We want to build our own camera crawler for main sewers: a steerable, wheeled vehicle that runs on a tether. Contractors survey pipes from 400 to 900 mm with it and need footage they can grade. The lens must sit on the pipe's centreline in anything from 450 to 600. The camera has to follow a joint right round without stopping to unwind, and look at least 120° to either side of straight ahead. The driver must see the tether when backing up. Crews change lamps on site without opening the electronics. Sometimes they add a laser or sonde, 0.7 kg, to the camera end.

It goes in through a 610 mm manhole and two people handle it, so 30 kg at most. It should clear 40 mm of debris, do 0.2 m/s and pull 150 N of tether. It gets fully submerged, to 10 m, at 0 to 40 °C. Our existing reel supplies 110 V DC, 300 W, over a 6.5 mm aramid tether with a data pair, a video pair and an earth. The tether leaves backwards in the pipe and straight up in the manhole. Its anchorage must hold 2200 N, with a back-up good for 750 N if that lets go. If the power dies, the reel must be able to drag the crawler home. Somebody will also pick it up by the camera end, so allow 260 N there.

We'll sell about 150 a year. It's a premium product: reliability and repair matter more than the last bit of cost, but I don't want big tooling bills. We have turning, milling, grinding and light fabrication in house, and the usual outside firms for castings, gears, heat treatment, sheet metal, plastics, rubber, plating, printed parts and electronics.

## Design

**What the pipe and the manhole allow**

The smallest pipe sets the wheels. I take bought 200 x 50 pneumatic tyres on a 260 mm track, 310 over the tyres. Their shoulders lie 150.5 mm from the centre plane and 94 from the axle, so they need a bore of 2 x √(150.5² + 94²) = 355 mm. That enters a 400 pipe, but not a 350.

With this hull, whose belly lies 49 mm below the axles, 150 mm tyres would leave 26 mm under it. The 200 tyres leave 51. 250 mm tyres would put the folded lens at 184 mm, above the centre of a 450 pipe, which is 173 mm above the tyres' lowest points.

I steer by driving the two sides at different speeds, so the 250 wheelbase stays just under the track. Turning on the spot at 25 kg and a friction of 0.7 needs about 0.7 x 245 x 125 / 260 = 82 N a side. That is 8 N m at the wheels.

**Pull and weight**

Pulling 150 N with 245 N of weight needs a friction of 0.61. The hull holds about 1 dm³ of metal: some 8 kg in brass, under 3 in aluminium. An aluminium one would bring the crawler to about 19.5 kg and the friction needed to 0.78. So the body is brass CC754S, sand-cast, milled and nickel-plated. A pattern is cheap enough for 150 a year.

A motor at each wheel would need four. Two 36 mm motors side by side already take 74 of the 76 mm inside, and the lift drive needs the front. So each side has one 90 W planetary gear motor, lying lengthwise at the rear, and a 16:32 bevel pair to the middle axle. Five 50-tooth spur gears of module 1.25 take the drive on to the outer axles; four steps of 62.5 mm make the 250 wheelbase. Chains would need tensioners.

The motor gives 5.5 N m at 48 rpm. After the bevels that is 11 N m, about 10 after losses, at 24 rpm: 100 N a side and 0.25 m/s. At the 16 N m peak, with one outer wheel taking it all, a tooth carries 16 / 0.03125 = 512 N on 8 mm of hardened 42CrMo4.

The bevel pinion sits on its own shaft in two needle bearings, which keeps its side force off the gearbox. A worm drive would hold on a slope, but it would also lock when the supply fails. The planetary gears can be turned backwards. The motors then generate, and a 10 ohm resistor on the belly plate takes up to 27.5² / 10 = 76 W.

The middle axles are there anyway, so they carry 108 mm wheels. These hang 46 mm above the floor and meet a ridge before the belly does.

**Raising the lens**

A single arm would tip the camera as it rises, and a scissor lift brings many more joints into the grit. I use a parallelogram: two 10 mm thick stainless arms, 160 long, with a thinner link beside each. From 0 to 70° they lift the lens from 159 to 309 mm. That covers pipe centres from about 430 to 675 mm.

About 3 kg of head, lamps and tool needs 30 x 0.16 = 4.8 N m. A motor straight on the shaft would need a brake. Instead a Tr12 x 3 screw drives a nut 45 mm below the shaft, which swings a forked crank. Its lead angle of 5° is self-locking while thread friction stays above 0.09. With 0.7 N m from the motor and 40% efficiency the nut pushes 590 N, or 26 N m at mid-travel; I count on only 12.

Picking the crawler up by the head is the harder case. 260 N at 160 mm puts about 810 N along the screw at its worst angle. Two 6901 bearings, one each side of a collar, meet that, one for each way, but are too weak for it. The motor's shaft slides free in the screw's end.

Folded, the head's can lies in a bay of the hull with 2 mm under it.

**The head**

A cable loop would need unwinding, so the head turns endlessly on a hollow shaft with a twelve-way slip ring. Its motor gives 0.5 x 40/18 = 1.1 N m. Inside the pod a small gear motor swivels the camera 135° each way. Its gear is a friction plate that slips at about 0.6 N m, so a knock doesn't strip the gearbox.

Two 20 W lamps stand out on a light bar. A rear camera with two 5 W lamps looks back over the tether. The headlamps sit behind screwed bezels and the rear lamps under knurled caps, all outside the electronics' rooms. Two threads on the right of the bar's top edge take a laser or sonde.

The headlamps reach 96 mm out, so to look 120° round, the swivel axis must lie 96 x tan 30° = 55 mm ahead of their front edges. With the fork close to the bar it would be 20, and the view would end at about 100°. Lamps set further back would foul the level links' screws, and with the lift folded the front tyres would still be in the way. So the roll housing carries the fork on a neck 36 mm long, which makes the 20 into 56 and clears the tyres too. The neck also sets the head's two bearings 53 mm apart instead of 17, which suits the longer overhang.

**Keeping water out**

Hull and head are separate rooms, each filled with dry gas at 0.5 bar and watched by a pressure sensor. Below about 5 m the water outside wins, so the seals must work both ways. Axles and head shaft get double-lip seals on hardened, ground 420 stainless. The hull's covers squeeze 2 mm cord into 1.55 mm grooves, 22%.

**Tether and tail**

A fixed socket would bend the tether sharply under the manhole. I put a fork, a hollow cross block and a yoke on the rear wall: 90° of pitch, 45° of yaw each way. The electrical lead runs through the block with slack.

At 2200 N straight back each pitch pin takes 1100 N on about 3.8 mm of brass, 29 MPa. The pull lies almost level with the fork's upper two M4 screws, so each of them also takes about 1100 N, or 125 MPa. The aramid is potted in a stepped cone in the plug. A steel bridle runs from an eye on the block to a clamp on the tether as the back-up.

**Making and building it**

At 150 a year nearly everything else is turned or milled from bar and plate, with most deep inside corners of 5 mm radius or more for ordinary cutters. Arms and links are laser-cut and reamed. Gears are hobbed and hardened. Motors, bevels, bearings, seals, converter, slip ring and cameras are bought.

The drive bracket goes in from below. Axles with their gears and bearings slide in from the sides, and the side covers shut them in. After the lift drive and tail, the top cover comes down with the crank, which I watch onto the nut through the open belly. Then come the belly plate with its boards, the arms, head, lamps and wheels, then a leak test and the gas. In service the head unplugs at one twelve-pole connector and the tail comes off with four screws, once its leads are disconnected inside the hull.

**Check against the brief**

The tests called for below are still to be made. I won't release it without them.

- Pipes of 400 to 900 mm: met; it needs 355. In a 400 the lens is 21 mm above centre, in a 900 about 120 below.
- Lens centred from 450 to 600: met, 430 to 675.
- Footage to grade: to be tested; the camera's resolution and the light in a 900 pipe aren't settled yet.
- Manhole of 610: met, but closely; folded and level with its tail up, it fits a 600 circle. Raising the lift shortens it.
- Debris of 40 mm: met, 46 under the middle wheels.
- 30 kg: met at an estimated 25; weigh the first one.
- 0.2 m/s: met, 0.25. Pull of 150 N: the drives give 200; grip on wet pipe to be tested. If a friction of 0.61 is too much to ask, ballast up to 30 kg lowers it to 0.51.
- Following a joint round: met, the head turns endlessly.
- Looking 120° to either side: met. The camera turns 135° each way, and a headlamp's front edge lies 56 mm behind the swivel axis where 55 is needed. So at 120° the middle of the picture just clears the lamp; the part behind that still shows it.
- Seeing the tether: to be tested. With the lift folded, the lead outlet on the roof hides about the first 2 m behind the hull; raising the lift shortens that. So the driver must raise it before backing up, and the manual must say so; how far has to be tried. A 400 pipe leaves about 110 mm for that: its crown is 338 mm above the tyres' lowest points, the folded camera hood 222.
- Lamps and the 0.7 kg tool: met. The lamps open from outside, and with the tool the lift needs 4.8 of its 12 N m. A tall tool in the middle of the bar would block the rear camera's view, and that camera's lead crosses the bar on the left, so the only threads are on the right, 13 and 38 mm out. There the tool shades the right rear lamp; whether the left one lights the tether well enough has to be tried.
- 300 W: met at the crawler, not shown at the reel; the tether's own loss comes on top. Motors at 3 A each, lift 1 A, lamps 2.1 A and head 0.5 A make 9.6 A at 24 V, 230 W, or about 255 W with the converter's losses. At 300 W the reel gives 2.73 A, so the other 45 W allow 6 ohm of tether, out and back; I have to ask for its resistance.
- 10 m of water, 0 to 40 °C: to be tested. The closed hull's heat at full load in 40 °C air has to be worked out first.
- 2200 N: to be tested. Straight back, pins and screws have margin: soft C360 yields at about 120 MPa, the softest A4 at 210. At full yaw one pitch pin takes about 2000 N, and the potting is unproven. Sideways or straight up, the pull also levers on the fork's screws, a sum still to be made. The 750 N back-up: to be tested at the clamp.
- 260 N at the head: missed on paper. One 6901 takes the 810 N, and a quarter of its static rating, the most for pure thrust on so small and light a bearing, is about 365. Thrust bearings must replace the pair, and then it is to be tested.
- Dragging it home without power: to be tested.
- Cost: not costed.

There is no lifting eye, so it hangs by its tail. That turns it nose down, and it would land on the camera; a lifting point above its centre of mass must be added. Its 245 N are a ninth of what the anchorage must hold and a third of the back-up's 750 N, but both are still to be tested. Nobody may be in the manhole while it hangs there, and the manual must say so.

Some weak spots stay open. Only 1 mm of roof is left under the lead outlet's blind screw holes; it needs a pad there. Some board plugs share a housing and are told apart only by where their leads end; they need keys of their own. The motor can stays with its own head, because its valve hole is drilled after a trial fit.

design.py (build123d, millimetres) builds the pieces and their assembly, and ends with product, the parts list, where each made piece names the folder of its shop programs. Its other words: bodies: what moves as one, the first standing still; joins: how the copies of a body hold; joints: a tree, each at 0 in the pose drawn; stops: copies that meet at the end of a range; loops: pins that close a linkage; couples: gears, screws, belts and cables; rolls: how it runs on the floor; cables: drawn only; order: each copy with the way it comes from, and how far; show: about six seconds of the product at work; along: threaded on before the wire is fixed; yearly: how many are made in a year; spec: the ratings, loads, sizes and flows of such a product; drives: what moves each axis; tools: tool points with their payload. Part 1 of 4:

FILE: design.py
"""Six-wheel sewer inspection crawler with camera lift. X is to its right, Y forward, Z up."""

import math
from functools import cache

from build123d import *


# Running gear. Chassis pieces have their origin in the middle of the middle axle; turned ones lie along Z, measured from the crawler's centre plane.
TYRE_D, TYRE_W, TRACK, WHEELBASE = 200, 50, 260, 250
AXLE_Z = TYRE_D / 2
BEAD_D, FLANGE_D, RIM_W, FLANGE_T = 94, 118, 36, 3  # two-part rim with the bead seat of ETRTO 50-94
RIM_IN, RIM_OUT = (TRACK - RIM_W) / 2 - FLANGE_T, (TRACK + RIM_W) / 2 + FLANGE_T
RIM_SPLIT, RIM_WEB, RIM_PCD, VALVE_R = 118, 123, 33, 35
TREAD_BLOCKS = 36
SPACER_D, SPACER_IN, SPIGOT_D, WASHER_T = 44, 78, 22, 4
BOSS_D, SPACER_LIP = 33, 3.5  # the spacer's lip reaches over the seal's boss and keeps grit off the seal
MID_D, MID_SEAT_D, MID_IN, MID_OUT, MID_LUGS = 108, 90, 67, 86, 24
AXLE_D, DRIVE_HEX, GEAR_HEX, HEX_FROM = 15, 12, 16, 108
MODULE, TEETH, BACKLASH, GEAR_IN, GEAR_W = 1.25, 50, 0.08, 50.5, 8
GEAR_STEP = MODULE * TEETH
AXLES_Y, IDLERS_Y = (-WHEELBASE / 2, 0, WHEELBASE / 2), (-GEAR_STEP, GEAR_STEP)
INNER_BEARING, OUTER_BEARING, AXLE_SEAL = 40, 60, 70  # 6002 bearings, 15 x 26 x 7 seals
AXLE_SEAT_D = 32  # H7: the load stands still on the outer rings, so they slide in; the inner rings are pressed on the axle

# Body and covers
BODY_W, BODY_L, BODY_H, WALL = 100, 332, 82, 12
SIDE, END, DECK = BODY_W / 2, BODY_L / 2, BODY_H / 2
ROOM_X, ROOM_Y, ROOM_R, CEILING, FRONT_CEILING = SIDE - WALL, END - WALL, 8.5, 26, 23
BAY_Y, BAY_FLOOR = 86, 28
COVER_OUT, COVER_R, GEAR_ROOM_D, GEAR_ROOM_X, BOSS_OUT = 65, 16, 67, 59.5, 77
CORD, GROOVE_W, GROOVE_DEEP = 2, 2.7, 1.55  # 2 mm O-ring cord
SIDE_SCREWS = [(y * GEAR_STEP, z) for y in (-1.5, -0.5, 0.5, 1.5) for z in (-33.5, 33.5)] + [(y, z) for y in (-156, 156) for z in (-31, 31)]
BELLY_T, BELLY_R, BELLY_SINK_D, SCREW_X = 8, 1, 7.5, 45
BELLY_SCREWS = [(x, y) for x in (-SCREW_X, SCREW_X) for y in (-145, -104, -62.5, -21, 21, 62.5, 104, 145)] + [(x, y) for x in (-16, 16) for y in (-161, 161)]
TOP, TOP_WALL, TOP_BEVEL, SHOULDER_Y, NOSE_X, SLOPE_Y, NOSE_Y, NOSE_TOP = 68, 8, 1, 15, 36, 44, 84, 50
TOP_SCREWS = [(x, -136 + 48 * k) for x in (-SCREW_X, SCREW_X) for k in range(4)] + [(-19, -161), (19, -161)]
NOSE_SCREWS = [(-15, 76), (15, 76)]
TYPE_PLATE, TYPE_PLATE_Y = (81, 24), -128
OUTLET_Y, OUTLET_FRONT, OUTLET_SCREW_X, LEAD_Z, HEAD_PLUG_L = -42, 18, 13, 11, 24
BLUE_LEAD, DARK_LEAD, LAMP_LEAD_D = (2.2, 5), (-3.2, 4), 3  # x in the plug, and diameter; the blue one is a seven-core high-flex lead, like the pigtail
TOP_VALVE, KEEPER_L = (-28, -10), 60
REAR_VALVE = (26, -18)
HARNESS_Y, EARTH_X = -136, 30  # the deck's rear window, and the earth screw beside it

# Wheel motors
MOTOR_X, MOTOR_D, MOTOR_L, MOTOR_PCD, MOTOR_SHAFT = 19, 36, 92, 28, (8, 7)
BRACKET_Y, BRACKET_T = -33, 26
JOURNAL_D, COLLAR_Z, NEEDLES_Z, PINION_Z, STUB_END, STUB_BORE_Z = 12, (2.4, 4.4), (5, 15.2), 26.5, 41, 14.5  # the pinion shaft, measured from the motor's face
BRACKET_SCREWS, BRACKET_DOWELS = [(x, y) for x in (-29, 29) for y in (-39, -53)], [(-12, -46), (12, -46)]
BEVEL_MODULE, PINION_TEETH, WHEEL_TEETH, BEVEL_FACE, BEVEL_IN, BEVEL_OUT = 1.5, 16, 32, 8, 28, 37.5
MOTOR_HOLES = [(a * MOTOR_PCD / 2 / math.sqrt(2), b * MOTOR_PCD / 2 / math.sqrt(2)) for a in (-1, 1) for b in (-1, 1)]

# Lift
ARM_L, LIFT_POSE, LIFT_MAX = 160, 20, 70
LIFT_BORE, LIFT_SEAL_X = 18, (25.4, 28)  # the shaft's O-rings lie between a step of the bore and the bushes
SHAFT_Y, SHAFT_Z, LINK_DY, LINK_DZ = 30, 53, -12, 17
ARM_X, ARM_T, ARM_H, LINK_X, LINK_T, LINK_H = 37, 10, 15, 54.6, 5, 12
LUG_IN, LUG_OUT, LUG_SLOT, LUG_FOOT_Y, SHOULDER_SUNK = 50.5, 63.5, 7, 39, 1.5
LINK_PIN_L, LINK_CLIP, LINK_CLIP_X = 20, (6, 12, 0.7), LINK_X + LINK_T + 0.1  # DIN 6799 6: groove, outside, thickness
CRANK_R, SCREW_PITCH, NUT_L, NUT_W = 45, 3, 18, 20  # Tr12 x 3
CRANK_GAP, CRANK_W, CRANK_PIN_D, CRANK_PIN_L = 22, 34, 6, 30
SCREW_Z = SHAFT_Z - CRANK_R
CRANK_POSE = LIFT_POSE - LIFT_MAX / 2
CRANK_PIN_WAY = (-math.sin(math.radians(LIFT_MAX / 2)), -math.cos(math.radians(LIFT_MAX / 2)), 0)  # across the lift shaft
NUT_Y, NUT_STROKE = SHAFT_Y + CRANK_R * math.tan(math.radians(CRANK_POSE)), CRANK_R * math.tan(math.radians(LIFT_MAX / 2))
FRAME_REAR, FRAME_FRONT, FRAME_END, LIFT_PLATE_T = -12.5, 71.5, 87, 4
THREAD_END = FRAME_FRONT + 2.5  # the screw's thread runs out beyond the nut's stop on the frame
FRAME_SCREWS, FRAME_LUG_Y, LIFT_PLATE_X, LIFT_MOTOR_PCD = [(-23.5, 79), (23.5, 79)], -24, 18, 22
THRUST_Y, SCREW_COLLAR, LIFT_MOTOR_SHAFT, SOCKET_DEEP = (FRAME_FRONT + 1.5, FRAME_END - 6), 1.9, (6, 5.5), 9  # two 6901
RISER_X, RISER_Y = 21, -3  # where the links between the boards are tied, clear of the crank
SWITCHES_Y = (SHAFT_Y - 36.5, SHAFT_Y + 36.5)  # the nut trips them 2 mm before each end of its stroke; the encoder counts the rest

# Head. Its origin is on the rotation axis, in the rear face of the light bar.
ARM_PIN = (-9, -6)
LINK_PIN = (ARM_PIN[0] + LINK_DY, ARM_PIN[1] + LINK_DZ)
HEAD_Y = SHAFT_Y + ARM_L * math.cos(math.radians(LIFT_POSE)) - ARM_PIN[0]
HEAD_Z = AXLE_Z + SHAFT_Z + ARM_L * math.sin(math.radians(LIFT_POSE)) - ARM_PIN[1]
CARRIER_L, CARRIER_H, BARREL_D, CAN_END = 30, 62, 54, -86
CAN_COLLAR_D, CAN_COLLAR_END, HEAD_VALVE_Y = 58, -54, -44
BAR_T, BAR_TOP, LAMP_X, LAMP_D, LAMP_FRONT = 12, 34, 77, 42, 49
LAMP_GLASS, LAMP_L, HOLDER_D = 40, 34, 18  # an MR8 lamp in its GU4 holder
LAMP_NECK_D, LAMP_BACK, LAMP_FLOOR = 24, -14, -8  # each pod's neck passes through the bar, and holds the splice and the slack of the holder's tails
LAMP_SPRING = {"wire": 1.2, "outer": 17, "active_coils": 4, "free_length": 24, "fitted_length": LAMP_GLASS - LAMP_L - LAMP_FLOOR}  # 11 N; it takes up the lamp's length tolerance
BAR_SCREWS, LAMP_SCREW_Z, KEY_X = [(x, z) for x in (-29, 29) for z in (-25, 25)], 16.5, 30
BLANKS_X, BLANKS_Y = (13, 38), 4  # M3 threads in the bar's top edge for a laser or sonde, closed by screws; on the right, clear of the rear camera and its lead
REAR_W, REAR_L, REAR_ARCH, REAR_LOW, REAR_HIGH, REAR_SLOPE = 110, 28, 39, 17, 41, 25
REAR_LAMPS, CAP_D, CAP_H, CAP_BORE, CAP_GLASS = [(43, -2), (-43, -2)], 20, 11, 10.5, (14, 2)
CAP_THREAD, BULB_FLOOR, BULB_HOLDER_H, BULB_WAY = (14, -8, -3), -21, 7, 35  # M14 x 1; a G4 bulb in its holder; the slant of its wire way
BULB_WAY_D, SPOT_D, SPOTS_DEEP = 3, 4, (6.2, 12.5)  # each way starts on a spot face square to it: in the channel, and in the splice's pocket
SPLITTER_X, SPLITTER_Y, SPLITTER_Z = 23, -16, CARRIER_H / 2 + 6
REAR_SCREWS, SPLICE_X, FASCIA_T, FASCIA_SCREWS = [(-48, 23), (48, 23)], -26, 2, [(-11, 9), (11, 9)]
HOOD_W, HOOD_L, HOOD_FOOT, HOOD_MOUTH, HOOD_SEAT = 15, 12, 2, (-5, 9.5), 7  # the rear camera's hood; its mouth is given on the fascia
HEAD_MODULE, HEAD_BACKLASH, ROLL_PINION, ROLL_TEETH, SWIVEL_PINION, SWIVEL_TEETH = 0.5, 0.12, 18, 40, 14, 64
ROLL_GEAR_W, PINION_W, PINION_BORE, SWIVEL_GEAR_X, SWIVEL_HEX = 6, 4, (3.06, 2.56), (13.8, 16.7), 7
ROLL_HUB, ROLL_TEETH_Z, ROLL_WALL = (4.97, 1.8), (9.7, 14.7), 7.5  # the roll pinion and the wall that bears it, measured from the motor's face
ROLL_MOTOR_Z, SWIVEL_MOTOR_Z = HEAD_MODULE * (ROLL_PINION + ROLL_TEETH) / 2, -HEAD_MODULE * (SWIVEL_PINION + SWIVEL_TEETH) / 2
CLUTCH_D, CLUTCH_T, CLUTCH_SPIGOT, CLUTCH_END = 26, 1, 10, 11.2  # the swivel gear slips on its hub at about 0.6 N m; the motor's gears bear 1.1
DISC_SPRING, DISC_FITTED, CIRCLIP_GROOVE = (10.2, 20, 0.5, 1.15), 0.7, (9.6, 1.1)  # DIN 2093 C 20: bore, outside, thickness, free height; DIN 471 10 x 1
CIRCLIP_X = SWIVEL_GEAR_X[0] - DISC_FITTED - CIRCLIP_GROOVE[1] + 0.1
N20_W, N20_H, N20_GEARS, N20_CAN, N20_BACK, N20_SHAFT, N20_SCREW_X = 12, 10, 9, 15, 32, 10, 4.5  # the swivel motor with its encoder
HALL_X, HALL_FRONT, MAGNET_X = 19.5, 50.5, 23.5  # the zero of the head's rotation
HOUSING_REAR, HOUSING_FRONT, ROLL_BEARING, MOUNT_REAR = -14, 53, 39, -29  # the housing's neck holds the fork so far out that the camera sees past the headlamps at 120 degrees
MOUNT_SCREWS, MOUNT_DOWELS, SHELF_Z, SHELF_SCREWS = [(-17, 6), (17, 6)], [(-13, -13), (13, -13)], -8, [(-14, -34.5), (14, -34.5)]
SHELF_L, CRADLE_X, CRADLE_TOP, STATOR_D, ROTOR_D, SLEEVE_SEAT = 10, 10, 4, 12.4, 5, (7, 3.5)  # the slip ring: its stator is clamped, and a soft sleeve turns its rotor
ROLL_SHAFT_END, GAS_HOLE_Z = -25.6, -3
ROLL_JOURNAL_D = 14.98  # it slides into both 6802, so the built camera meets no press; the nut sets their end play against its shoulder
FORK_D, FORK_REAR, FORK_THROAT, FORK_GAP, SWIVEL_Y, PIN_SEAT_X = 76, 54, 72.5, 51, 108, 34.5
FLANGE_SCREWS, PIN_R, CHANNEL_Y = [(x, z) for x in (-11, 11) for z in (-11, 11)], 9.5, 67
CHEEK_X, CHEEK_Y, CHEEK_COVER, CHEEK_SCREWS = 33, 89.5, (71, 24, 3), (-32, 32)  # the cover in the fork's left cheek
POCKET_X, POCKET, PIN_GROOVE, CAMERA_PLUG_Y = 29.5, (52.8, 15.8, 4.2), 27.3, (80, 94)  # the pocket under it, where the camera is plugged in
POD_W, POD_CROWN, POD_EDGE, POD_FACE, POD_ROOM_R, POD_FLAT, LID_IN = 47, 33.5, 31.5, 29, 27, 18, 19.5
POD_POSTS, PLATE_X, PLATE_T = [(y, z) for y in (-13.5, 13.5) for z in (-17.5, 17.5)], 10.5, 3
WINDOW_Y, CAMERA_SCREWS = 23.5, [(-19, -7), (-19, 7)]

# Tail. Its origin is on the pitch pin. That lies midway along the pigtail's free length and above it, so the pigtail needs the same length level and upright.
PITCH_ARM, TAIL_Z, PIGTAIL_Z, YAW_Y, YAW_RANGE, TAIL_PIN_D = 34, 29, -10, -24, 45, 10
TAIL_W, TAIL_GAP, TAIL_TOP, TAIL_BASE, YOKE_W, YOKE_GAP, YOKE_END = 46, 34, 12, 6, 38, 32.4, -42
TAIL_FOOT, ROOF_Z, NOTCH_W, NOTCH_Y = 2 * PIGTAIL_Z - TAIL_TOP, 6, 16, 25
TOE_Y, RIDGE_Y, BRIDGE_FROM, YAW_STOP, TUNNEL = 18, 5, -8, 11, (23, 22)  # the block's toes lie under the fork's roof; upright, its ridge meets the roof's edge
PIN_THREAD, PIN_NOSE, PIN_HEAD = 5.8, 10.8, 2
TAIL_SCREWS = [(-15, -28), (15, -28), (-6, 1), (6, 1)]
PIGTAIL_D, PIGTAIL_BOW, ENTRY_D, ENTRY_FLANGE, POTTING_WELL = 5, 8.4, 12, (15, 3), (8, 7)  # with the slack of that bow, the pigtail bends at six diameters or more
SOCKET_FLANGE, SOCKET_PITCH, SOCKET_PILOT, SOCKET_L, CONTACTS_Z = (32, 3), 26, 13, 20, 9
SOCKET_SCREWS = [(a * SOCKET_PITCH / 2, b * SOCKET_PITCH / 2) for a in (-1, 1) for b in (-1, 1)]
PLUG_NOSE, PLUG_GROOVE = (17, 6), (-4.2, -2.2)  # the plug's nose carries an O-ring in the socket's 17 H8 seal bore, where a pull can't unload it
PLUG_END, SLEEVE_SUNK = -109, 7
POTTING = [(12 - k, 12 + 8 * k) for k in range(5)]  # diameter and depth of each step of the plug's potting cone, five diameters of the tether long
SLEEVE_D, SLEEVE_BORE, SLEEVE_RUN, SLEEVE_R, SLEEVE_BEND, SLEEVE_DROP = 10, 6.6, 4, 60, 16, 104
EYE_Y, EYE_H, EYE_R, HOOK_L, HOOK_MOUTH, HOOK_TURN, BRIDLE_SLACK = 6, 12, 8, 32, 8, 16, 8
BALL_D, BALL_L, BRIDLE_R = 22, 15, 7.5
CLAMP_BORE, CLAMP_GAP, CLAMP_SCREW_X, CLAMP_SEAT = 9.4, 0.8, 7.4, 3.5

# Boards: (width, length), the middle along Y, and the screws about that middle
BOARD_T, STANDOFF_H, PEG_D, PEG_INSET = 1.6, 5, 3, 4.6
DRIVE_BOARD, DRIVE_BOARD_Y, DRIVE_BOARD_HOLES = (68, 102), -69, [(x, y) for x in (-29, 29) for y in (-46, 46)]
POWER_BOARD, POWER_BOARD_Y, POWER_BOARD_HOLES = (64, 70), 111, [(x, y) for x in (-27, 27) for y in (-30, 30)]
HEAD_BOARD, HEAD_BOARD_Y = (37, 43), -52.5
RING_BOARD_D, RING_BOARD_HOLE, RING_WIRE_X = 28, 13, -11
BRIDGE_Y, THERMAL_PAD = -22, (56, 20)
DUMP_SCREW, DUMP_T, DUMP_LEGS, DUMP_PLUG = (-12, 18), 5, (10.9, 22), (-8, 116.5)  # the brake resistor, TO-247, on the belly plate
PLUG_X, HEAD_PLUG_Y, SWITCH_PLUGS, LIFT_PLUG = 17, -42.5, [(-8, 104), (8, 104)], (22, 130)
HEAD_PADS = {"lead": (-0.6, -66), "roll motor": (14, -65), "slip ring": (0, -57), "zero switch": (14, -53)}
CONVERTER_Y, CONVERTER_H, CONVERTER_HOLES = -95, 14, [(-24, -13), (24, 13)]
CONVERTER_PIN, CONVERTER_PIN_HOLE = (25.4, 7.62), 1.75  # where a quarter brick has its four power pins
CONVERTER_BOARD, CONVERTER_BOARD_Y, CONVERTER_POSTS = (72, 88), -72, [(-31, -33), (31, -33)]

COARSE = {1.6: 0.35, 2: 0.4, 2.5: 0.45, 3: 0.5, 4: 0.7, 5: 0.8, 6: 1, 8: 1.25}
N7, K7, R7 = 0.02, 0.01, 0.03  # a seat that grips a bearing's outer ring is so much under size: in soft metal; in steel, or on a thin ring; on a drawn cup
IDLER_SEAT = 22 - K7, 6  # ground after hardening
POINT, JIG_POINT = math.tan(math.radians(20)), math.tan(math.radians(31))  # height of a drill's point over its radius: 140 and 118 degrees
UP, DOWN, RIGHT, LEFT, AHEAD, BACK = (0, 0, 1), (0, 0, -1), (1, 0, 0), (-1, 0, 0), (0, 1, 0), (0, -1, 0)
FOOT = (Align.CENTER, Align.CENTER, Align.MIN)
FRONT = Plane(origin=(0, 0, 0), x_dir=RIGHT, z_dir=BACK)  # sketches in (x, z)


def at(origin, way=UP, across=None):
    """The place of something whose Z axis points that way."""
    return Plane(origin=origin, z_dir=way, x_dir=across or (AHEAD if abs(way[0]) > 0.9 else RIGHT)).location


def section(*corners, plane=Plane.XZ):
    """A closed outline through (radius, z) corners; a third number chamfers that corner."""
    points = []
    for k, corner in enumerate(corners):
        here = Vector(*corner[:2])
        if len(corner) == 2:
            points.append(here)
        else:
            points += [here + (Vector(*near[:2]) - here).normalized() * corner[2] for near in (corners[k - 1], corners[(k + 1) % len(corners)])]
    return Face(Wire.make_polygon([plane.from_local_coords(p) for p in points]))


def span(x, y, z, mode=Mode.ADD):
    """A block between three pairs of coordinates."""
    with Locations((sum(x) / 2, sum(y) / 2, sum(z) / 2)):
        Box(abs(x[1] - x[0]), abs(y[1] - y[0]), abs(z[1] - z[0]), mode=mode)


def rod(d, start, way, length, mode=Mode.ADD):
    """A cylinder from a point."""
    with Locations(at(start, way)):
        Cylinder(d / 2, length, align=FOOT, mode=mode)


def sink(hole, way, mouths):
    """Cuts a hole at each point of a face that looks that way."""
    with Locations(*[at(mouth, way) for mouth in mouths]):
        add(hole, mode=Mode.SUBTRACT)


@cache
def hole_shape(*corners):
    return Solid.revolve(section((0, 0), *corners), 360, Axis.Z)


def plain(d, depth, lead=0):
    mouth = [(d / 2 + lead, 0), (d / 2, -lead)] if lead else [(d / 2, 0)]
    return hole_shape(*mouth, (d / 2, -depth), (0, -depth))


def drilled(d, depth, point=POINT):
    return hole_shape((d / 2, 0), (d / 2, -depth), (0, -depth - d / 2 * point))


def tapped(m, depth, pitch=None):
    """A blind thread, with the tap drill running on below it."""
    pitch = pitch or COARSE[m]
    core, end = (m - pitch) / 2, depth + 2 * pitch
    return hole_shape((m / 2, 0), (m / 2, -depth), (core, -depth), (core, -end), (0, -end - core * POINT))


def reamed(d, depth):
    """A blind H7 hole with a lead-in."""
    core = d / 2 - 0.1
    return hole_shape((d / 2 + 0.3, 0), (d / 2, -0.3), (d / 2, -depth), (core, -depth), (core, -depth - 0.7), (0, -depth - 0.7 - core * POINT))


def counterbored(d, depth, head, head_depth):
    return hole_shape((head / 2, 0), (head / 2, -head_depth), (d / 2, -head_depth), (d / 2, -depth), (0, -depth))


def countersunk(m, depth):
    """For ISO 10642."""
    clear = {2.5: 2.9, 3: 3.4, 4: 4.5}[m] / 2
    return hole_shape((1.12 * m, 0), (clear, clear - 1.12 * m), (clear, -depth), (0, -depth))


def hexagon(flats, start, end, mode=Mode.SUBTRACT):
    with BuildSketch(Plane.XY.offset(start)) as six:
        RegularPolygon(flats / 2, 6, major_radius=False)
    extrude(six.sketch, end - start, dir=UP, mode=mode)


def six_flats(flats, start, end):
    """Mills a hexagon on a shaft."""
    with BuildSketch(Plane.XY.offset(start)) as chips:
        Circle(flats)
        RegularPolygon(flats / 2, 6, major_radius=False, mode=Mode.SUBTRACT)
    extrude(chips.sketch, end - start, dir=UP, mode=Mode.SUBTRACT)


def polar(r, angle):
    return r * math.cos(angle), r * math.sin(angle)


def flank(module, teeth, backlash, steps):
    """(radius, half angle) along a 20 degree involute tooth, from its foot to its tip."""
    pitch, pressure = module * teeth / 2, math.radians(20)
    base, involute = pitch * math.cos(pressure), lambda a: math.tan(a) - a
    low = max(base, pitch - 1.25 * module)
    radii = [low + (pitch + module - low) * (k / steps) ** 1.3 for k in range(steps + 1)]
    return [(r, (math.pi * module - 2 * backlash) / (4 * pitch) + involute(pressure) - involute(math.acos(min(base / r, 1)))) for r in radii]


def spur_outline(module, teeth, backlash, z):
    side, root, step, edges = flank(module, teeth, backlash, 2), module * (teeth / 2 - 1.25), 2 * math.pi / teeth, []
    point = lambda r, angle: Vector(*polar(r, angle), z)
    (foot, wide), (tip, narrow) = side[0], side[-1]
    for middle in (k * step for k in range(teeth)):
        for hand in (-1, 1):
            edges.append(Edge.make_three_point_arc(*[point(r, middle + hand * a) for r, a in side]))
            if foot > root + 0.01:
                edges.append(Edge.make_line(point(root, middle + hand * wide), point(foot, middle + hand * wide)))
        edges.append(Edge.make_three_point_arc(*[point(tip, middle + a) for a in (-narrow, 0, narrow)]))
        edges.append(Edge.make_three_point_arc(*[point(root, middle + a) for a in (wide, step / 2, step - wide)]))
    return Face(Wire(edges))


@cache
def seal_path(which):
    """The middle line of a cord seal's groove."""
    with BuildSketch() as path:
        if which == "side":
            with GridLocations(GEAR_STEP, 0, 5, 1):
                Circle(GEAR_ROOM_D / 2 + 2.8)
            fillet([v for v in path.vertices() if abs(v.Y) > 1], 8)
        elif which == "belly":
            RectangleRounded(2 * ROOM_X + 4.8, 2 * ROOM_Y + 4.8, ROOM_R + 2.4)
        elif which == "cheek":
            RectangleRounded(POCKET[0] + 3.6, POCKET[1] + 3.6, POCKET[2] + 1.8)
        else:
            half = [(39.5, -154), (39.5, 2.5), (26.5, 2.5), (26.5, 66.5)]
            Polygon(*half, *[(-x, y) for x, y in half[::-1]], align=None)
            fillet(path.vertices(), 6)
    return path.face().outer_wire()


@cache
def seal_groove(which, width=GROOVE_W):
    path = seal_path(which)
    return Face(path.offset_2d(width / 2), [path.offset_2d(-width / 2)])


# ---------------------------------------------------------------- body and covers


def make_body():
    with BuildPart() as body:
        Box(BODY_W, BODY_L, BODY_H)
        chamfer(body.edges().filter_by(Axis.X, reverse=True), 0.4)
        with BuildSketch(Plane.XY.offset(-DECK)):
            RectangleRounded(2 * ROOM_X, 2 * ROOM_Y, ROOM_R)  # room for the drives
        extrude(amount=DECK + FRONT_CEILING, mode=Mode.SUBTRACT)
        with BuildSketch(Plane.XY.offset(FRONT_CEILING)):
            with Locations((0, -ROOM_Y)):
                RectangleRounded(2 * ROOM_X, ROOM_Y + 68, ROOM_R, align=(Align.CENTER, Align.MIN))
        extrude(amount=CEILING - FRONT_CEILING, mode=Mode.SUBTRACT)
        span((-6, 6), (FRAME_LUG_Y - 6, FRAME_LUG_Y + 6), (FRONT_CEILING, CEILING))  # pad for the lift frame's lug, level with its front seat
        with BuildSketch(Plane.XY.offset(DECK)):
            with Locations((0, HARNESS_Y)):
                RectangleRounded(50, 24, 6.5)  # window for the harness
            with Locations((0, 24)):
                RectangleRounded(46, 76, 6.5)  # window for the crank
        extrude(amount=CEILING - DECK, mode=Mode.SUBTRACT)
        with BuildSketch(Plane.XY.offset(BAY_FLOOR)):
            with Locations((0, BAY_Y)):
                RectangleRounded(2 * ROOM_X, 100, 6.5, align=(Align.CENTER, Align.MIN))  # bay for the folded head
        extrude(amount=DECK, mode=Mode.SUBTRACT)
        extrude(Pos(0, 0, DECK) * seal_groove("top"), GROOVE_DEEP, dir=DOWN, mode=Mode.SUBTRACT)
        for way, x in ((RIGHT, SIDE), (LEFT, -SIDE)):
            sink(plain(AXLE_SEAT_D, SIDE - INNER_BEARING, 0.5), way, [(x, y, 0) for y in AXLES_Y])  # 6002 seats
            sink(plain(26, WALL + 1), way, [(x, y, 0) for y in AXLES_Y])
            sink(plain(13, 8, 0.5), way, [(x, y, 0) for y in IDLERS_Y])
            sink(tapped(4, 7), way, [(x, y, z) for y, z in SIDE_SCREWS])
        sink(tapped(4, 9), DOWN, [(x, y, -DECK) for x, y in BELLY_SCREWS])
        sink(tapped(4, 9), DOWN, [(x, y, FRONT_CEILING) for x, y in FRAME_SCREWS])
        sink(tapped(4, 9), UP, [(x, y, DECK) for x, y in TOP_SCREWS + NOSE_SCREWS])
        sink(tapped(3, 7), UP, [(x, DRIVE_BOARD_Y + y, DECK) for x, y in DRIVE_BOARD_HOLES] + [(EARTH_X, HARNESS_Y, DECK)])
        sink(counterbored(4.5, DECK - FRONT_CEILING, 8, 5), UP, [(x, y, DECK) for x, y in [*BRACKET_SCREWS, (0, FRAME_LUG_Y)]])
        for hole, (x, y) in zip((plain(4, DECK - CEILING, 0.3), plain(4.1, DECK - CEILING)), BRACKET_DOWELS):  # one locates, one clocks
            sink(hole, UP, [(x, y, DECK)])
        sink(tapped(4, 7), BACK, [(x, -END, TAIL_Z + z) for x, z in TAIL_SCREWS])
        sink(plain(8, WALL + 1), BACK, [(REAR_VALVE[0], -END, REAR_VALVE[1])])  # M8 x 1
        sink(plain(ENTRY_D, WALL + 1, 0.6), BACK, [(0, -END, TAIL_Z + PIGTAIL_Z)])  # H7: the penetrator's O-ring seals in it
    return body.part


def make_side_cover():
    with BuildPart() as cover:
        with BuildSketch(Plane.XY.offset(SIDE)):
            RectangleRounded(BODY_L, BODY_H, COVER_R)
        extrude(amount=COVER_OUT - SIDE)
        fillet(cover.edges().group_by(Axis.Z)[-1], 3)
        for y in AXLES_Y:
            rod(42, (y, 0, COVER_OUT), UP, 6)
            rod(BOSS_D, (y, 0, COVER_OUT), UP, BOSS_OUT - COVER_OUT)
        with BuildSketch(Plane.XY.offset(SIDE)) as room:
            with GridLocations(GEAR_STEP, 0, 5, 1):
                Circle(GEAR_ROOM_D / 2)
            fillet([v for v in room.vertices() if abs(v.Y) > 1], 4)
        extrude(amount=GEAR_ROOM_X - SIDE, mode=Mode.SUBTRACT)
        for y in IDLERS_Y:
            rod(13.4, (y, 0, GEAR_ROOM_X), DOWN, 2.9)  # holds the idler's inner ring
        sink(plain(10, 6.4, 0.4), DOWN, [(y, 0, GEAR_ROOM_X - 2.9) for y in IDLERS_Y])
        sink(plain(AXLE_SEAT_D, OUTER_BEARING + 9.15 - GEAR_ROOM_X, 0.4), DOWN, [(y, 0, GEAR_ROOM_X) for y in AXLES_Y])  # 6002 seats
        sink(plain(26, 10, 0.5), UP, [(y, 0, BOSS_OUT) for y in AXLES_Y])  # seal seats, H8
        extrude(Pos(0, 0, SIDE) * seal_groove("side"), GROOVE_DEEP, dir=UP, mode=Mode.SUBTRACT)
        sink(counterbored(4.5, COVER_OUT - SIDE, 7.5, 5), UP, [(y, z, COVER_OUT) for y, z in SIDE_SCREWS])
        sink(tapped(4, 8), AHEAD, [(y, DECK, (LUG_IN + LUG_OUT) / 2) for y in (-LUG_FOOT_Y, LUG_FOOT_Y)])
    return cover.part


def make_belly_plate():
    with BuildPart() as plate:
        with BuildSketch():
            RectangleRounded(BODY_W, BODY_L, BELLY_R)
        extrude(amount=-BELLY_T)
        chamfer(plate.edges().filter_by(Plane.XY), 0.4)
        extrude(seal_groove("belly"), GROOVE_DEEP, dir=DOWN, mode=Mode.SUBTRACT)
        for hole in (plain(4.5, BELLY_T), plain(BELLY_SINK_D, 4, 0.3)):
            sink(hole, DOWN, [(x, y, -BELLY_T) for x, y in BELLY_SCREWS])
        sink(tapped(3, 5.3), UP, [(x, POWER_BOARD_Y + y, 0) for x, y in POWER_BOARD_HOLES] + [(x, CONVERTER_Y + y, 0) for x, y in CONVERTER_HOLES] + [(x, y, 0) for x, y in [*CONVERTER_POSTS, DUMP_SCREW]])
    return plate.part


def make_top_cover():
    with BuildPart() as cover:
        with BuildSketch(Plane.XY.offset(DECK)) as plan:
            half = [(SIDE, -END), (SIDE, SHOULDER_Y), (NOSE_X, SHOULDER_Y), (NOSE_X, NOSE_Y)]
            Polygon(*half, *[(-x, y) for x, y in half[::-1]], align=None)
            fillet([v for v in plan.vertices() if abs(v.X) < SIDE - 1 and abs(v.Y - SHOULDER_Y) < 1], 3.2)
            fillet([v for v in plan.vertices() if v.Y > SLOPE_Y or v.Y < -SLOPE_Y], 2)
        extrude(amount=TOP - DECK)
        chamfer(cover.edges().group_by(Axis.Z)[-1], TOP_BEVEL)
        extrude(section((SLOPE_Y, TOP), (NOSE_Y, NOSE_TOP), (NOSE_Y, TOP), plane=Plane.YZ), SIDE, both=True, mode=Mode.SUBTRACT)
        with BuildSketch(Plane.XY.offset(DECK)) as room:
            half = [(36, -150), (36, -1), (22, -1), (22, SLOPE_Y)]
            Polygon(*half, *[(-x, y) for x, y in half[::-1]], align=None)
            fillet(room.vertices(), 6.5)
        extrude(amount=TOP - TOP_WALL - DECK, mode=Mode.SUBTRACT)
        for y, high in ((SHAFT_Y - 1, SHAFT_Z + 12), (SLOPE_Y - 3, SHAFT_Z)):
            with BuildSketch(Plane.XY.offset(DECK)):
                with Locations((0, y)):
                    RectangleRounded(44, 30, 6.5)  # room for the crank
            extrude(amount=high - DECK, mode=Mode.SUBTRACT)
        sink(counterbored(4.5, TOP - DECK, 7.5, 4.5), UP, [(x, y, TOP) for x, y in TOP_SCREWS])
        sink(counterbored(4.5, TOP - DECK, 7.5, TOP - DECK - 4.5), UP, [(x, y, TOP) for x, y in NOSE_SCREWS])
        for way, x in ((RIGHT, NOSE_X), (LEFT, -NOSE_X)):
            sink(plain(LIFT_BORE, NOSE_X - LIFT_SEAL_X[0], 0.6), way, [(x, SHAFT_Y, SHAFT_Z)])  # seats for O-ring and bush, H7
            sink(plain(AXLE_D + 0.5, 15), way, [(x, SHAFT_Y, SHAFT_Z)])
        sink(plain(11, TOP_WALL, 0.4), UP, [(0, OUTLET_Y, TOP)])
        sink(tapped(3, 5.5), UP, [(x, OUTLET_Y, TOP) for x in (-OUTLET_SCREW_X, OUTLET_SCREW_X)])
        sink(counterbored(8, TOP_WALL, 12.2, 1.15), UP, [(*TOP_VALVE, TOP)])  # M8 x 1; a 9 x 1.5 O-ring seals under the strip
        sink(tapped(3, 5), UP, [(TOP_VALVE[0], TOP_VALVE[1] - KEEPER_L, TOP)])
    return cover.part


def make_type_plate():
    with BuildPart() as plate:
        with BuildSketch():
            RectangleRounded(*TYPE_PLATE, 2)
        extrude(amount=0.8)
    return plate.part


def make_keeper_strip():
    with BuildPart() as keeper:
        with BuildSketch():
            with Locations((0, -KEEPER_L / 2)):
                SlotCenterToCenter(KEEPER_L, 8, rotation=90)
            Circle(7.5)
            Circle(4.2, mode=Mode.SUBTRACT)
            with Locations((0, -KEEPER_L)):
                Circle(1.7, mode=Mode.SUBTRACT)
        extrude(amount=1)
    return keeper.part


def make_lead_outlet():
    with BuildPart() as outlet:
        extrude(section((-14, 0), (OUTLET_FRONT, 0), (OUTLET_FRONT, 22), (-3, 22), (-14, 13), plane=Plane.YZ), 18, both=True)
        sink(plain(11.2, 15), DOWN, [(0, 0, 0)])
        sink(plain(15.6, 1.15), DOWN, [(0, 0, 0)])  # for a 12 x 1.5 O-ring
        sink(tapped(16, 9.5, 1.5), AHEAD, [(0, OUTLET_FRONT, LEAD_Z)])
        sink(counterbored(3.4, 22, 6, 6.5), UP, [(x, 0, 22) for x in (-OUTLET_SCREW_X, OUTLET_SCREW_X)])
    return outlet.part


def make_motor_bracket():
    rear = BRACKET_Y - BRACKET_T
    with BuildPart() as bracket:
        span((-37.5, 37.5), (rear, BRACKET_Y), (-19, CEILING))
        for x in (-MOTOR_X, MOTOR_X):
            sink(plain(22, COLLAR_Z[1] + 0.1, 0.4), BACK, [(x, rear, 0)])  # the motor's pilot
            sink(plain(20.2, 0.6), AHEAD, [(x, BRACKET_Y, 0)])  # for the thrust washer
            sink(plain(16 - R7, BRACKET_T, 0.4), AHEAD, [(x, BRACKET_Y - 0.6, 0)])  # seat of two HK1210
            sink(plain(3.4, BRACKET_T), BACK, [(x + a, rear, b) for a, b in MOTOR_HOLES])
        sink(tapped(4, 8), UP, [(x, y, CEILING) for x, y in BRACKET_SCREWS])
        sink(reamed(4, 7), UP, [(x, y, CEILING) for x, y in BRACKET_DOWELS])
    return bracket.part


def make_pinion_shaft():
    # It carries the bevel pinion in two needle bearings, so the gear motor's shaft takes only torque
    (d, flat), (start, collar), r = MOTOR_SHAFT, COLLAR_Z, JOURNAL_D / 2
    with BuildPart() as shaft:
        revolve(section((0, start), (9, start), (9, collar), (r, collar), (r, PINION_Z, 0.5), (d / 2 - 0.01, PINION_Z), (d / 2 - 0.01, STUB_END, 0.5), (0, STUB_END)), Axis.Z)
        span((flat - d / 2, r), (-r, r), (PINION_Z, STUB_END), Mode.SUBTRACT)
        extrude(section(*d_outline(d + 0.06, flat + 0.06), plane=Plane.XY), STUB_BORE_Z, dir=UP, mode=Mode.SUBTRACT)
        sink(drilled(flat, STUB_BORE_Z + 1.5, JIG_POINT), DOWN, [((flat - d) / 2, 0, 0)])  # room for the broach's chips
    return shaft.part


# ---------------------------------------------------------------- axles, gears and wheels


def axle_middle(start):
    """From the inner bearing to the seal: the same on all six axles."""
    r, hexed = AXLE_D / 2, GEAR_IN + GEAR_W
    return [(r, start, 0.5), (r, INNER_BEARING + 9), (9.1, INNER_BEARING + 9, 0.5), (9.1, hexed), (10, hexed), (10, OUTER_BEARING), (r, OUTER_BEARING)]


def make_wheel_axle():
    end, slip = RIM_WEB - 1, AXLE_D / 2 - 0.02
    with BuildPart() as axle:
        revolve(section((0, INNER_BEARING), *axle_middle(INNER_BEARING), (AXLE_D / 2, BOSS_OUT), (slip, BOSS_OUT + 0.5), (slip, HEX_FROM, 0.5), (6.7, HEX_FROM), (6.7, end, 0.5), (0, end)), Axis.Z)
        six_flats(GEAR_HEX - 0.08, INNER_BEARING + 9, GEAR_IN + GEAR_W)
        six_flats(DRIVE_HEX - 0.06, HEX_FROM, end)
        sink(tapped(8, 16), UP, [(0, 0, end)])
    return axle.part


def make_middle_axle():
    end, seat = MID_OUT - 0.5, BEVEL_IN - 0.1
    with BuildPart() as axle:
        stub = [(0, 25), (5, 25, 0.4), (5, seat - 1.05), (4, seat - 1.05), (4, seat), (6.7, seat, 0.4), (6.7, BEVEL_OUT)]  # groove for DIN 6799 8
        revolve(section(*stub, *axle_middle(BEVEL_OUT), (AXLE_D / 2, SPACER_IN, 0.5), (6.7, SPACER_IN), (6.7, end, 0.5), (0, end)), Axis.Z)
        six_flats(DRIVE_HEX - 0.06, seat, BEVEL_OUT)
        six_flats(GEAR_HEX - 0.08, INNER_BEARING + 9, GEAR_IN + GEAR_W)
        six_flats(DRIVE_HEX - 0.06, SPACER_IN, end)
        sink(tapped(8, 16), UP, [(0, 0, end)])
    return axle.part


def make_axle_gear():
    with BuildPart() as gear:
        extrude(spur_outline(MODULE, TEETH, BACKLASH, 0), GEAR_W, dir=UP)
        hexagon(GEAR_HEX, 0, GEAR_W)
    return gear.part


def make_idler_gear():
    with BuildPart() as gear:
        extrude(spur_outline(MODULE, TEETH, BACKLASH, 0), GEAR_W, dir=UP)
        sink(plain(*IDLER_SEAT, 0.4), DOWN, [(0, 0, 0)])  # 6900 seat
        sink(plain(18, GEAR_W), DOWN, [(0, 0, 0)])
    return gear.part


def make_idler_pin():
    with BuildPart() as pin:
        revolve(section((0, SIDE - 8), (6.515, SIDE - 8, 0.5), (6.515, GEAR_IN), (5, GEAR_IN), (5, GEAR_IN + 6), (4.98, GEAR_IN + 6.3), (4.98, 62.5, 0.5), (0, 62.5)), Axis.Z)
    return pin.part


def make_hub_spacer():
    with BuildPart() as spacer:
        pilot, shroud, lip = SPIGOT_D / 2 - 0.03, BOSS_D / 2 + 0.5, SPACER_IN - SPACER_LIP
        revolve(section((AXLE_D / 2, SPACER_IN, 0.5), (shroud, SPACER_IN), (shroud, lip), (SPACER_D / 2, lip, 1.5), (SPACER_D / 2, RIM_IN, 0.5), (pilot, RIM_IN), (pilot, RIM_WEB, 0.5),
                        (DRIVE_HEX / 2, RIM_WEB), (DRIVE_HEX / 2, HEX_FROM), (AXLE_D / 2, HEX_FROM)), Axis.Z)
        hexagon(DRIVE_HEX, HEX_FROM, RIM_WEB)
        sink(tapped(5, 13), UP, [(*polar(RIM_PCD / 2, k * math.pi / 2 + math.pi / 4), RIM_IN) for k in range(4)])
    return spacer.part


def make_inner_rim():
    with BuildPart() as rim:
        revolve(section((SPIGOT_D / 2, RIM_IN, 0.5), (FLANGE_D / 2, RIM_IN, 1), (FLANGE_D / 2, RIM_IN + FLANGE_T, 0.8), (BEAD_D / 2, RIM_IN + FLANGE_T),
                        (BEAD_D / 2, RIM_SPLIT, 1), (SPIGOT_D / 2, RIM_SPLIT)), Axis.Z)
        with PolarLocations(RIM_PCD / 2, 4, 45):
            Hole(2.75, 2 * RIM_OUT)
    return rim.part


def make_outer_rim():
    with BuildPart() as rim:
        dish = BEAD_D / 2 - 4
        revolve(section((SPIGOT_D / 2, RIM_SPLIT, 0.5), (BEAD_D / 2, RIM_SPLIT, 1), (BEAD_D / 2, RIM_OUT - FLANGE_T), (FLANGE_D / 2, RIM_OUT - FLANGE_T, 0.8),
                        (FLANGE_D / 2, RIM_OUT, 1), (dish, RIM_OUT, 3), (dish, RIM_WEB, 1), (SPIGOT_D / 2, RIM_WEB)), Axis.Z)
        with PolarLocations(RIM_PCD / 2, 4, 45):
            Hole(2.75, 2 * RIM_OUT)
        with BuildSketch(Plane.XY.offset(RIM_SPLIT)):
            with Locations((VALVE_R + 10, 0)):
                SlotCenterToCenter(20, 10)  # notch for the valve
        extrude(amount=9.5, mode=Mode.SUBTRACT)
    return rim.part


def tyre_section(wall):
    bead, crown, half = BEAD_D / 2, TYRE_D / 2 - 1.6 * wall, TYRE_W / 2 - wall
    shoulder, seat = (crown - 6, half - 4.5), RIM_W / 2 - wall
    with BuildSketch(Plane.XZ) as ring:
        with BuildLine():
            Polyline((FLANGE_D / 2, -seat), (bead, -seat), (bead, seat), (FLANGE_D / 2, seat))
            for side in (-1, 1):
                ThreePointArc((FLANGE_D / 2, side * seat), (78, side * half), (shoulder[0], side * shoulder[1]))
            ThreePointArc((shoulder[0], -shoulder[1]), (crown, 0), shoulder)
        make_face()
    return ring.sketch


def make_tyre():
    with BuildPart() as tyre:
        revolve(tyre_section(0), Axis.Z)
        revolve(tyre_section(4), Axis.Z, mode=Mode.SUBTRACT)
        crown = TYRE_D / 2
        for z in (-6.5, 6.5):
            revolve(section((crown - 3.5, z - 1.2), (crown + 1, z - 1.2), (crown + 1, z + 1.2), (crown - 3.5, z + 1.2)), Axis.Z, mode=Mode.SUBTRACT)
        shoulder = [(crown + 1, 7), (crown - 3.2, 7), (crown - 7.5, 18.5), (crown - 14, 24.5), (crown - 14, 27), (crown + 1, 27)]
        grooves = [Solid.extrude(section(*[(r, side * z) for r, z in shoulder], plane=Plane.XZ.offset(2.2)), (0, 4.4, 0)) for side in (-1, 1)]
        middle = Solid.extrude(section((crown - 3, -6), (crown + 1, -6), (crown + 1, 6), (crown - 3, 6), plane=Plane.XZ.offset(1.6)), (0, 3.2, 0))
        for groove, start in ((grooves[0], 0), (grooves[1], 0), (middle, 180 / TREAD_BLOCKS)):
            with PolarLocations(0, TREAD_BLOCKS, start):
                add(groove, mode=Mode.SUBTRACT)
    return tyre.part


def make_inner_tube():
    # Drawn solid with the air that it holds
    with BuildPart() as tube:
        revolve(tyre_section(4), Axis.Z)
        stem = RIM_SPLIT + 4.6 - TRACK / 2
        rod(7, (VALVE_R, 0, stem), RIGHT, 16)
        rod(7.6, (VALVE_R, 0, stem - 4), UP, 26)
    return tube.part


def make_middle_hub():
    with BuildPart() as hub:
        seat = MID_SEAT_D / 2
        revolve(section((DRIVE_HEX / 2, SPACER_IN), (22.5, SPACER_IN), (22.5, MID_IN, 0.5), (seat + 3, MID_IN, 0.5), (seat + 3, MID_IN + 2), (seat, MID_IN + 2),
                        (seat, MID_OUT, 1), (DRIVE_HEX / 2, MID_OUT)), Axis.Z)
        hexagon(DRIVE_HEX, SPACER_IN, MID_OUT)
    return hub.part


def make_middle_tyre():
    with BuildPart() as tyre:
        width = MID_OUT - MID_IN - 2
        revolve(section((MID_SEAT_D / 2 + 0.03, 0), (MID_D / 2, 0), (MID_D / 2, width, 2.5), (MID_SEAT_D / 2 + 0.03, width)), Axis.Z)
        with BuildSketch():
            with PolarLocations(MID_D / 2, MID_LUGS):
                RectangleRounded(7, 5, 1.5)
        extrude(amount=width, mode=Mode.SUBTRACT)
    return tyre.part


def bevel_teeth(teeth, mate):
    """Straight bevel teeth with their apex at the origin, and the corners of the blank's rim."""
    cone = math.atan2(teeth, mate)
    reach, virtual = BEVEL_MODULE * math.hypot(teeth, mate) / 2, teeth / math.cos(cone)
    back = lambda rise, k=1: (k * (reach * math.sin(cone) + rise * math.cos(cone)), k * (reach * math.cos(cone) - rise * math.sin(cone)))
    side = [(r - BEVEL_MODULE * virtual / 2, a / math.cos(cone)) for r, a in flank(BEVEL_MODULE, virtual, 0.12, 3)]
    side = [(-1.25 * BEVEL_MODULE, side[0][1])] * (side[0][0] > -1.2 * BEVEL_MODULE) + side
    rays = [(back(rise)[0] / back(rise)[1], 2 * math.pi * k / teeth + hand * a) for k in range(teeth) for hand in (-1, 1) for rise, a in side[::-hand]]
    wires = [Wire.make_polygon([Vector(*polar(slope * z, a), z) for slope, a in rays]) for z in (0.4 * back(0)[1], back(0)[1] + 12)]
    small = 1 - BEVEL_FACE / reach
    return Solid.make_loft(wires, ruled=True), [back(-2.5, small), back(BEVEL_MODULE - 0.05, small), back(BEVEL_MODULE - 0.05), back(-3)]


def make_bevel_wheel():
    teeth, rim = bevel_teeth(WHEEL_TEETH, PINION_TEETH)
    with BuildPart() as wheel:
        face, back = BEVEL_IN - MOTOR_X, BEVEL_OUT - MOTOR_X
        revolve(section((0, face), (rim[0][0] - 0.3, face), *rim, (rim[-1][0] - 2, back - 1.5), (10, back - 1.5), (10, back), (0, back)), Axis.Z)
        add(teeth, mode=Mode.INTERSECT)
        hexagon(DRIVE_HEX, 0, back)
    return wheel.part


def make_bevel_pinion():
    teeth, rim = bevel_teeth(PINION_TEETH, WHEEL_TEETH)
    with BuildPart() as pinion:
        revolve(section((0, rim[0][1]), *rim, (0, rim[-1][1])), Axis.Z)
        add(teeth, mode=Mode.INTERSECT)
        rod(18.6, (0, 0, rim[-1][1]), UP, -BRACKET_Y - 0.5 - rim[-1][1])
        with BuildSketch():
            Circle(4)
            with Locations((5, 0)):
                Rectangle(4, 8, mode=Mode.SUBTRACT)
        extrude(amount=40, mode=Mode.SUBTRACT)
        rod(4, (0, 0, -BRACKET_Y - 4), RIGHT, 10, Mode.SUBTRACT)
    return pinion.part


# ---------------------------------------------------------------- lift


def make_lift_shaft():
    r, end = AXLE_D / 2 - 0.025, ARM_X + ARM_T - 0.4
    half = [(r, ARM_X + 0.05, 0.5), (6.7, ARM_X + 0.05), (6.7, end, 0.5), (0, end)]  # the O-rings go on over these chamfers, once the shaft is in
    with BuildPart() as shaft:
        revolve(section(*half, *[(c[0], -c[1], *c[2:]) for c in half[::-1]]), Axis.Z)
        six_flats(DRIVE_HEX - 0.04, ARM_X + 0.05, end)
        six_flats(DRIVE_HEX - 0.04, -end, -ARM_X - 0.05)
        sink(tapped(6, 12), UP, [(0, 0, end)])
        sink(tapped(6, 12), DOWN, [(0, 0, -end)])
        rod(CRANK_PIN_D, Vector(CRANK_PIN_WAY) * -10, CRANK_PIN_WAY, 20, Mode.SUBTRACT)  # for the crank's pin
    return shaft.part


def make_crank():
    tip, half, gap = CRANK_R + 14, CRANK_W / 2, CRANK_GAP / 2
    with BuildPart() as crank:
        with BuildSketch(Plane.YZ) as side:
            Circle(11.5)
            Rectangle(17, tip, align=(Align.CENTER, Align.MAX))
            fillet([v for v in side.vertices() if -10 < v.Y < -1], 6.5)
            with Locations((0, -CRANK_R + 0.5 - 10)):
                SlotCenterToCenter(20, 8, rotation=90, mode=Mode.SUBTRACT)
            Polygon((-4, 3 - tip), (-7, -tip), (7, -tip), (4, 3 - tip), align=None, mode=Mode.SUBTRACT)  # funnels the trunnions in
        extrude(amount=half, both=True)
        with BuildSketch(FRONT):
            with Locations((0, -20)):
                RectangleRounded(CRANK_GAP, 2 * tip, 5.2, align=(Align.CENTER, Align.MAX))
            Polygon((-gap, 2 - tip), (-gap - 2, -tip), (gap + 2, -tip), (gap, 2 - tip), align=None)  # and the nut
        extrude(amount=20, both=True, mode=Mode.SUBTRACT)
        sink(plain(AXLE_D, CRANK_W, 0.5), RIGHT, [(half, 0, 0)])
        rod(CRANK_PIN_D - K7, (0, 0, 12), DOWN, 34, Mode.SUBTRACT)  # grips the pin
    return crank.part


def make_lift_nut():
    with BuildPart() as nut:
        Box(NUT_W, NUT_L, NUT_W)
        for side in (-1, 1):
            revolve(section((0, 0), (side * CRANK_W / 2, 0), (side * CRANK_W / 2, 3.97, 0.5), (0, 3.97), plane=Plane.XY), Axis.X)
        rod(12, (0, -NUT_L / 2, 0), AHEAD, NUT_L, Mode.SUBTRACT)  # Tr12 x 3, ISO 2904: its root is cut to 12.5
    return nut.part

def make_lead_screw():
    # Its collar lies between two bearings, one for each way of thrust; the motor's shaft slides in its end and takes none
    (d, flat), start, collar, end = LIFT_MOTOR_SHAFT, FRAME_REAR + 1.3, THRUST_Y[0] + 6, FRAME_END - 0.3
    with BuildPart() as screw:
        revolve(section((0, FRAME_REAR - 5.5), (3.98, FRAME_REAR - 5.5, 0.5), (3.98, start), (6, start, 1.6), (6, collar), (7.8, collar), (7.8, collar + SCREW_COLLAR),
                        (6, collar + SCREW_COLLAR), (6, end, 0.4), (0, end)), Axis.Z)  # Tr12 x 3
        extrude(section(*d_outline(d + 0.06, flat + 0.06), plane=Plane.XY.offset(end)), SOCKET_DEEP, dir=DOWN, mode=Mode.SUBTRACT)
        sink(drilled(flat, SOCKET_DEEP + 1.5, JIG_POINT), UP, [((flat - d) / 2, 0, end)])  # room for the broach's chips
    return screw.part


def make_lift_frame():
    floor, foot = SCREW_Z - NUT_W / 2 - 0.1, SCREW_Z - 18
    with BuildPart() as frame:
        with BuildSketch(Plane.XY.offset(foot)) as plan:
            arm = [(8, RISER_Y - 4), (RISER_X - 2, RISER_Y - 4), (RISER_X - 2, RISER_Y + 4), (8, RISER_Y + 4)]
            half = [(8, FRAME_REAR - 6), *arm, (8, FRAME_FRONT), (31, FRAME_FRONT), (31, FRAME_END)]
            Polygon(*half, *[(-x, y) for x, y in half[::-1]], align=None)
            fillet([v for v in plan.vertices() if abs(v.X) < 9 and v.Y > FRAME_REAR], 5.2)
        extrude(amount=FRONT_CEILING - foot)
        span((-40, 40), (FRAME_REAR, FRAME_FRONT), (floor, 40), Mode.SUBTRACT)
        span((-5, 5), (FRAME_LUG_Y - 6, FRAME_REAR), (FRONT_CEILING - 8, FRONT_CEILING))  # takes the crank's side force; it passes between the bevel pinions
        sink(plain(4, 8), UP, [(0, FRAME_LUG_Y, FRONT_CEILING)])  # M4
        sink(plain(10, 6), BACK, [(0, FRAME_REAR - 6, SCREW_Z)])
        sink(plain(24 - N7, FRAME_END - THRUST_Y[0], 0.5), AHEAD, [(0, FRAME_END, SCREW_Z)])  # seat of two 6901
        sink(plain(19, FRAME_END - FRAME_FRONT), AHEAD, [(0, FRAME_END, SCREW_Z)])
        sink(tapped(4, 9), AHEAD, [(x, FRAME_END, SCREW_Z) for x in (-LIFT_PLATE_X, LIFT_PLATE_X)])
        sink(plain(4.5, 40), DOWN, [(x, y, foot) for x, y in FRAME_SCREWS])
        sink(plain(8, 8), DOWN, [(0, y, foot) for y in SWITCHES_Y])  # M8 x 1
        sink(plain(3, 8), DOWN, [(x, RISER_Y, foot) for x in (5 - RISER_X, RISER_X - 5)])  # for the links' cable ties
    return frame.part


def make_lift_motor_plate():
    with BuildPart() as plate:
        with BuildSketch():
            RectangleRounded(48, 29, 4)
        extrude(amount=LIFT_PLATE_T)
        sink(plain(14, LIFT_PLATE_T), DOWN, [(0, 0, 0)])
        sink(plain(4.5, LIFT_PLATE_T), DOWN, [(x, 0, 0) for x in (-LIFT_PLATE_X, LIFT_PLATE_X)])
        with BuildSketch():
            Circle(9.5)
            SlotCenterToCenter(LIFT_MOTOR_PCD, 7)
        extrude(amount=0.5, mode=Mode.SUBTRACT)  # the plate holds the bearing by its outer ring alone
        sink(countersunk(3, LIFT_PLATE_T), DOWN, [(x, 0, 0.5) for x in (-LIFT_MOTOR_PCD / 2, LIFT_MOTOR_PCD / 2)])
    return plate.part


def make_lift_arm():
    with BuildPart() as arm:
        with BuildSketch() as bar:
            Rectangle(ARM_L, ARM_H, align=(Align.MIN, Align.CENTER))
            Circle(11)
            with Locations((ARM_L, 0)):
                Circle(8.5)
            fillet([v for v in bar.vertices() if abs(v.Y) > 1], 12)
            RegularPolygon(DRIVE_HEX / 2, 6, major_radius=False, mode=Mode.SUBTRACT)
            with Locations((ARM_L, 0)):
                Circle(5, mode=Mode.SUBTRACT)
        extrude(amount=ARM_T)
    return arm.part


def make_level_link():
    with BuildPart() as link:
        with BuildSketch() as bar:
            Rectangle(ARM_L, LINK_H, align=(Align.MIN, Align.CENTER))
            with Locations((0, 0), (ARM_L, 0)):
                Circle(8.5)
            fillet([v for v in bar.vertices() if abs(v.Y) > 1], 12)
            with Locations((0, 0), (ARM_L, 0)):
                Circle(5, mode=Mode.SUBTRACT)
        extrude(amount=LINK_T)
    return link.part


def make_link_bracket():
    y, z, half = SHAFT_Y + LINK_DY, SHAFT_Z + LINK_DZ - DECK, (LUG_OUT - LUG_IN) / 2
    with BuildPart() as bracket:
        with BuildSketch(Plane.YZ) as side:
            foot = LUG_FOOT_Y + 6
            Polygon((-foot, 0), (foot, 0), (foot, 5), (y + 4, 5), (y + 4, z), (y, z + 4), (-32, 20), (-32, 5), (-foot, 5), align=None)
            with Locations((y, z)):
                Circle(7.5)
            fillet([v for v in side.vertices() if 4 < v.Y < 36 and abs(v.X) < foot - 1 and v.X != y + 7.5 and abs(v.Y - z) > 0.1], 3.2)
        extrude(amount=half, both=True)
        with BuildSketch(Plane.XY.offset(z - 10)):
            with Locations((0, y + 5)):
                SlotCenterToCenter(28, LUG_SLOT, rotation=90)  # for the link and its pin's clip
        extrude(amount=20, mode=Mode.SUBTRACT)
        sink(plain(8, 2 * half, 0.3), RIGHT, [(half, y, z)])  # H7
        sink(plain(4.5, 5), DOWN, [(0, k * LUG_FOOT_Y, 0) for k in (-1, 1)])
    return bracket.part


def make_link_pin():
    # Its clip lies between the link and the bracket's outer cheek, so it can walk neither way
    (groove, _, thick), r, end = LINK_CLIP, 3.99, LUG_IN + LINK_PIN_L
    slot = [(r, LINK_CLIP_X), (groove / 2, LINK_CLIP_X), (groove / 2, LINK_CLIP_X + thick + 0.05), (r, LINK_CLIP_X + thick + 0.05)]
    with BuildPart() as pin:
        revolve(section((0, LUG_IN), (r, LUG_IN, 0.4), *slot, (r, end, 0.8), (0, end)), Axis.Z)
    return pin.part


# ---------------------------------------------------------------- head carrier and lamps


def make_head_carrier():
    with BuildPart() as carrier:
        span((-NOSE_X, NOSE_X), (-CARRIER_L, 0), (-CARRIER_H / 2, CARRIER_H / 2))
        chamfer(carrier.edges().filter_by(Axis.Y), 2)
        ear = LINK_X - 1.1
        rod(16, (-ear, *LINK_PIN), RIGHT, 2 * ear)
        sink(plain(BARREL_D, CARRIER_L, 0.5), AHEAD, [(0, 0, 0)])
        for way, side in ((RIGHT, 1), (LEFT, -1)):
            sink(tapped(6, 10 + SHOULDER_SUNK), way, [(side * ear, *LINK_PIN)])
            sink(plain(8, SHOULDER_SUNK), way, [(side * ear, *LINK_PIN)])  # pilots the screw's shoulder
            sink(plain(6, 11), way, [(side * NOSE_X, *ARM_PIN)])  # M6
        sink(tapped(4, 10), AHEAD, [(x, 0, z) for x, z in BAR_SCREWS])
        sink(tapped(3, 6), UP, [(x, SPLITTER_Y, CARRIER_H / 2) for x in (-SPLITTER_X, SPLITTER_X)])
    return carrier.part


def make_light_bar():
    with BuildPart() as bar:
        with BuildSketch(FRONT) as face:
            half = [(38, -BAR_TOP), (LAMP_X + 23, -17), (LAMP_X + 23, 17), (REAR_W / 2 + 3, BAR_TOP)]
            Polygon(*half, *[(-x, z) for x, z in half[::-1]], align=None)
            fillet(face.vertices(), 16)
        extrude(amount=-BAR_T)
        chamfer(bar.edges().filter_by(Plane.XZ), 1)
        sink(plain(BARREL_D, BAR_T, 0.5), AHEAD, [(0, BAR_T, 0)])
        sink(counterbored(4.5, BAR_T, 7.5, 4.5), AHEAD, [(x, BAR_T, z) for x, z in BAR_SCREWS])
        sink(reamed(3, 6), AHEAD, [(KEY_X, BAR_T, 0)])
        sink(plain(LAMP_NECK_D, BAR_T, 0.5), AHEAD, [(x, BAR_T, 0) for x in (-LAMP_X, LAMP_X)])
        sink(tapped(3, 6), UP, [(x, BLANKS_Y, BAR_TOP) for x in BLANKS_X])
        sink(plain(4.5, BAR_T), AHEAD, [(x, BAR_T, z) for x in (-LAMP_X, LAMP_X) for z in (-LAMP_SCREW_Z, LAMP_SCREW_Z)] + [(x, BAR_T, z) for x, z in REAR_SCREWS])
    return bar.part


def make_lamp_pod():
    front, back, neck = LAMP_FRONT, BAR_T + 12, LAMP_NECK_D / 2 - 0.05
    with BuildPart() as pod:
        outside = [(neck, LAMP_BACK, 0.6), (neck, BAR_T), (LAMP_D / 2, BAR_T, 0.6), (LAMP_D / 2, front, 1.5)]
        inside = [(17, front), (17, front - 6), (16.5, front - 6), (16.5, LAMP_GLASS), (15.3, LAMP_GLASS), (15.3, LAMP_GLASS - 1.15), (13, LAMP_GLASS - 1.15), (13, back),
                  (HOLDER_D / 2, back), (HOLDER_D / 2, LAMP_FLOOR), (6, LAMP_FLOOR), (6, LAMP_BACK)]  # M34 x 1 for the bezel, M12 x 1.5 for the gland
        revolve(section(*outside, *inside), Axis.Z)
        sink(tapped(4, 9), DOWN, [(0, z, BAR_T) for z in (-LAMP_SCREW_Z, LAMP_SCREW_Z)])
    return pod.part


def make_lamp_spring():
    return make_ring(LAMP_SPRING["outer"] - 2 * LAMP_SPRING["wire"], LAMP_SPRING["outer"], LAMP_SPRING["fitted_length"])
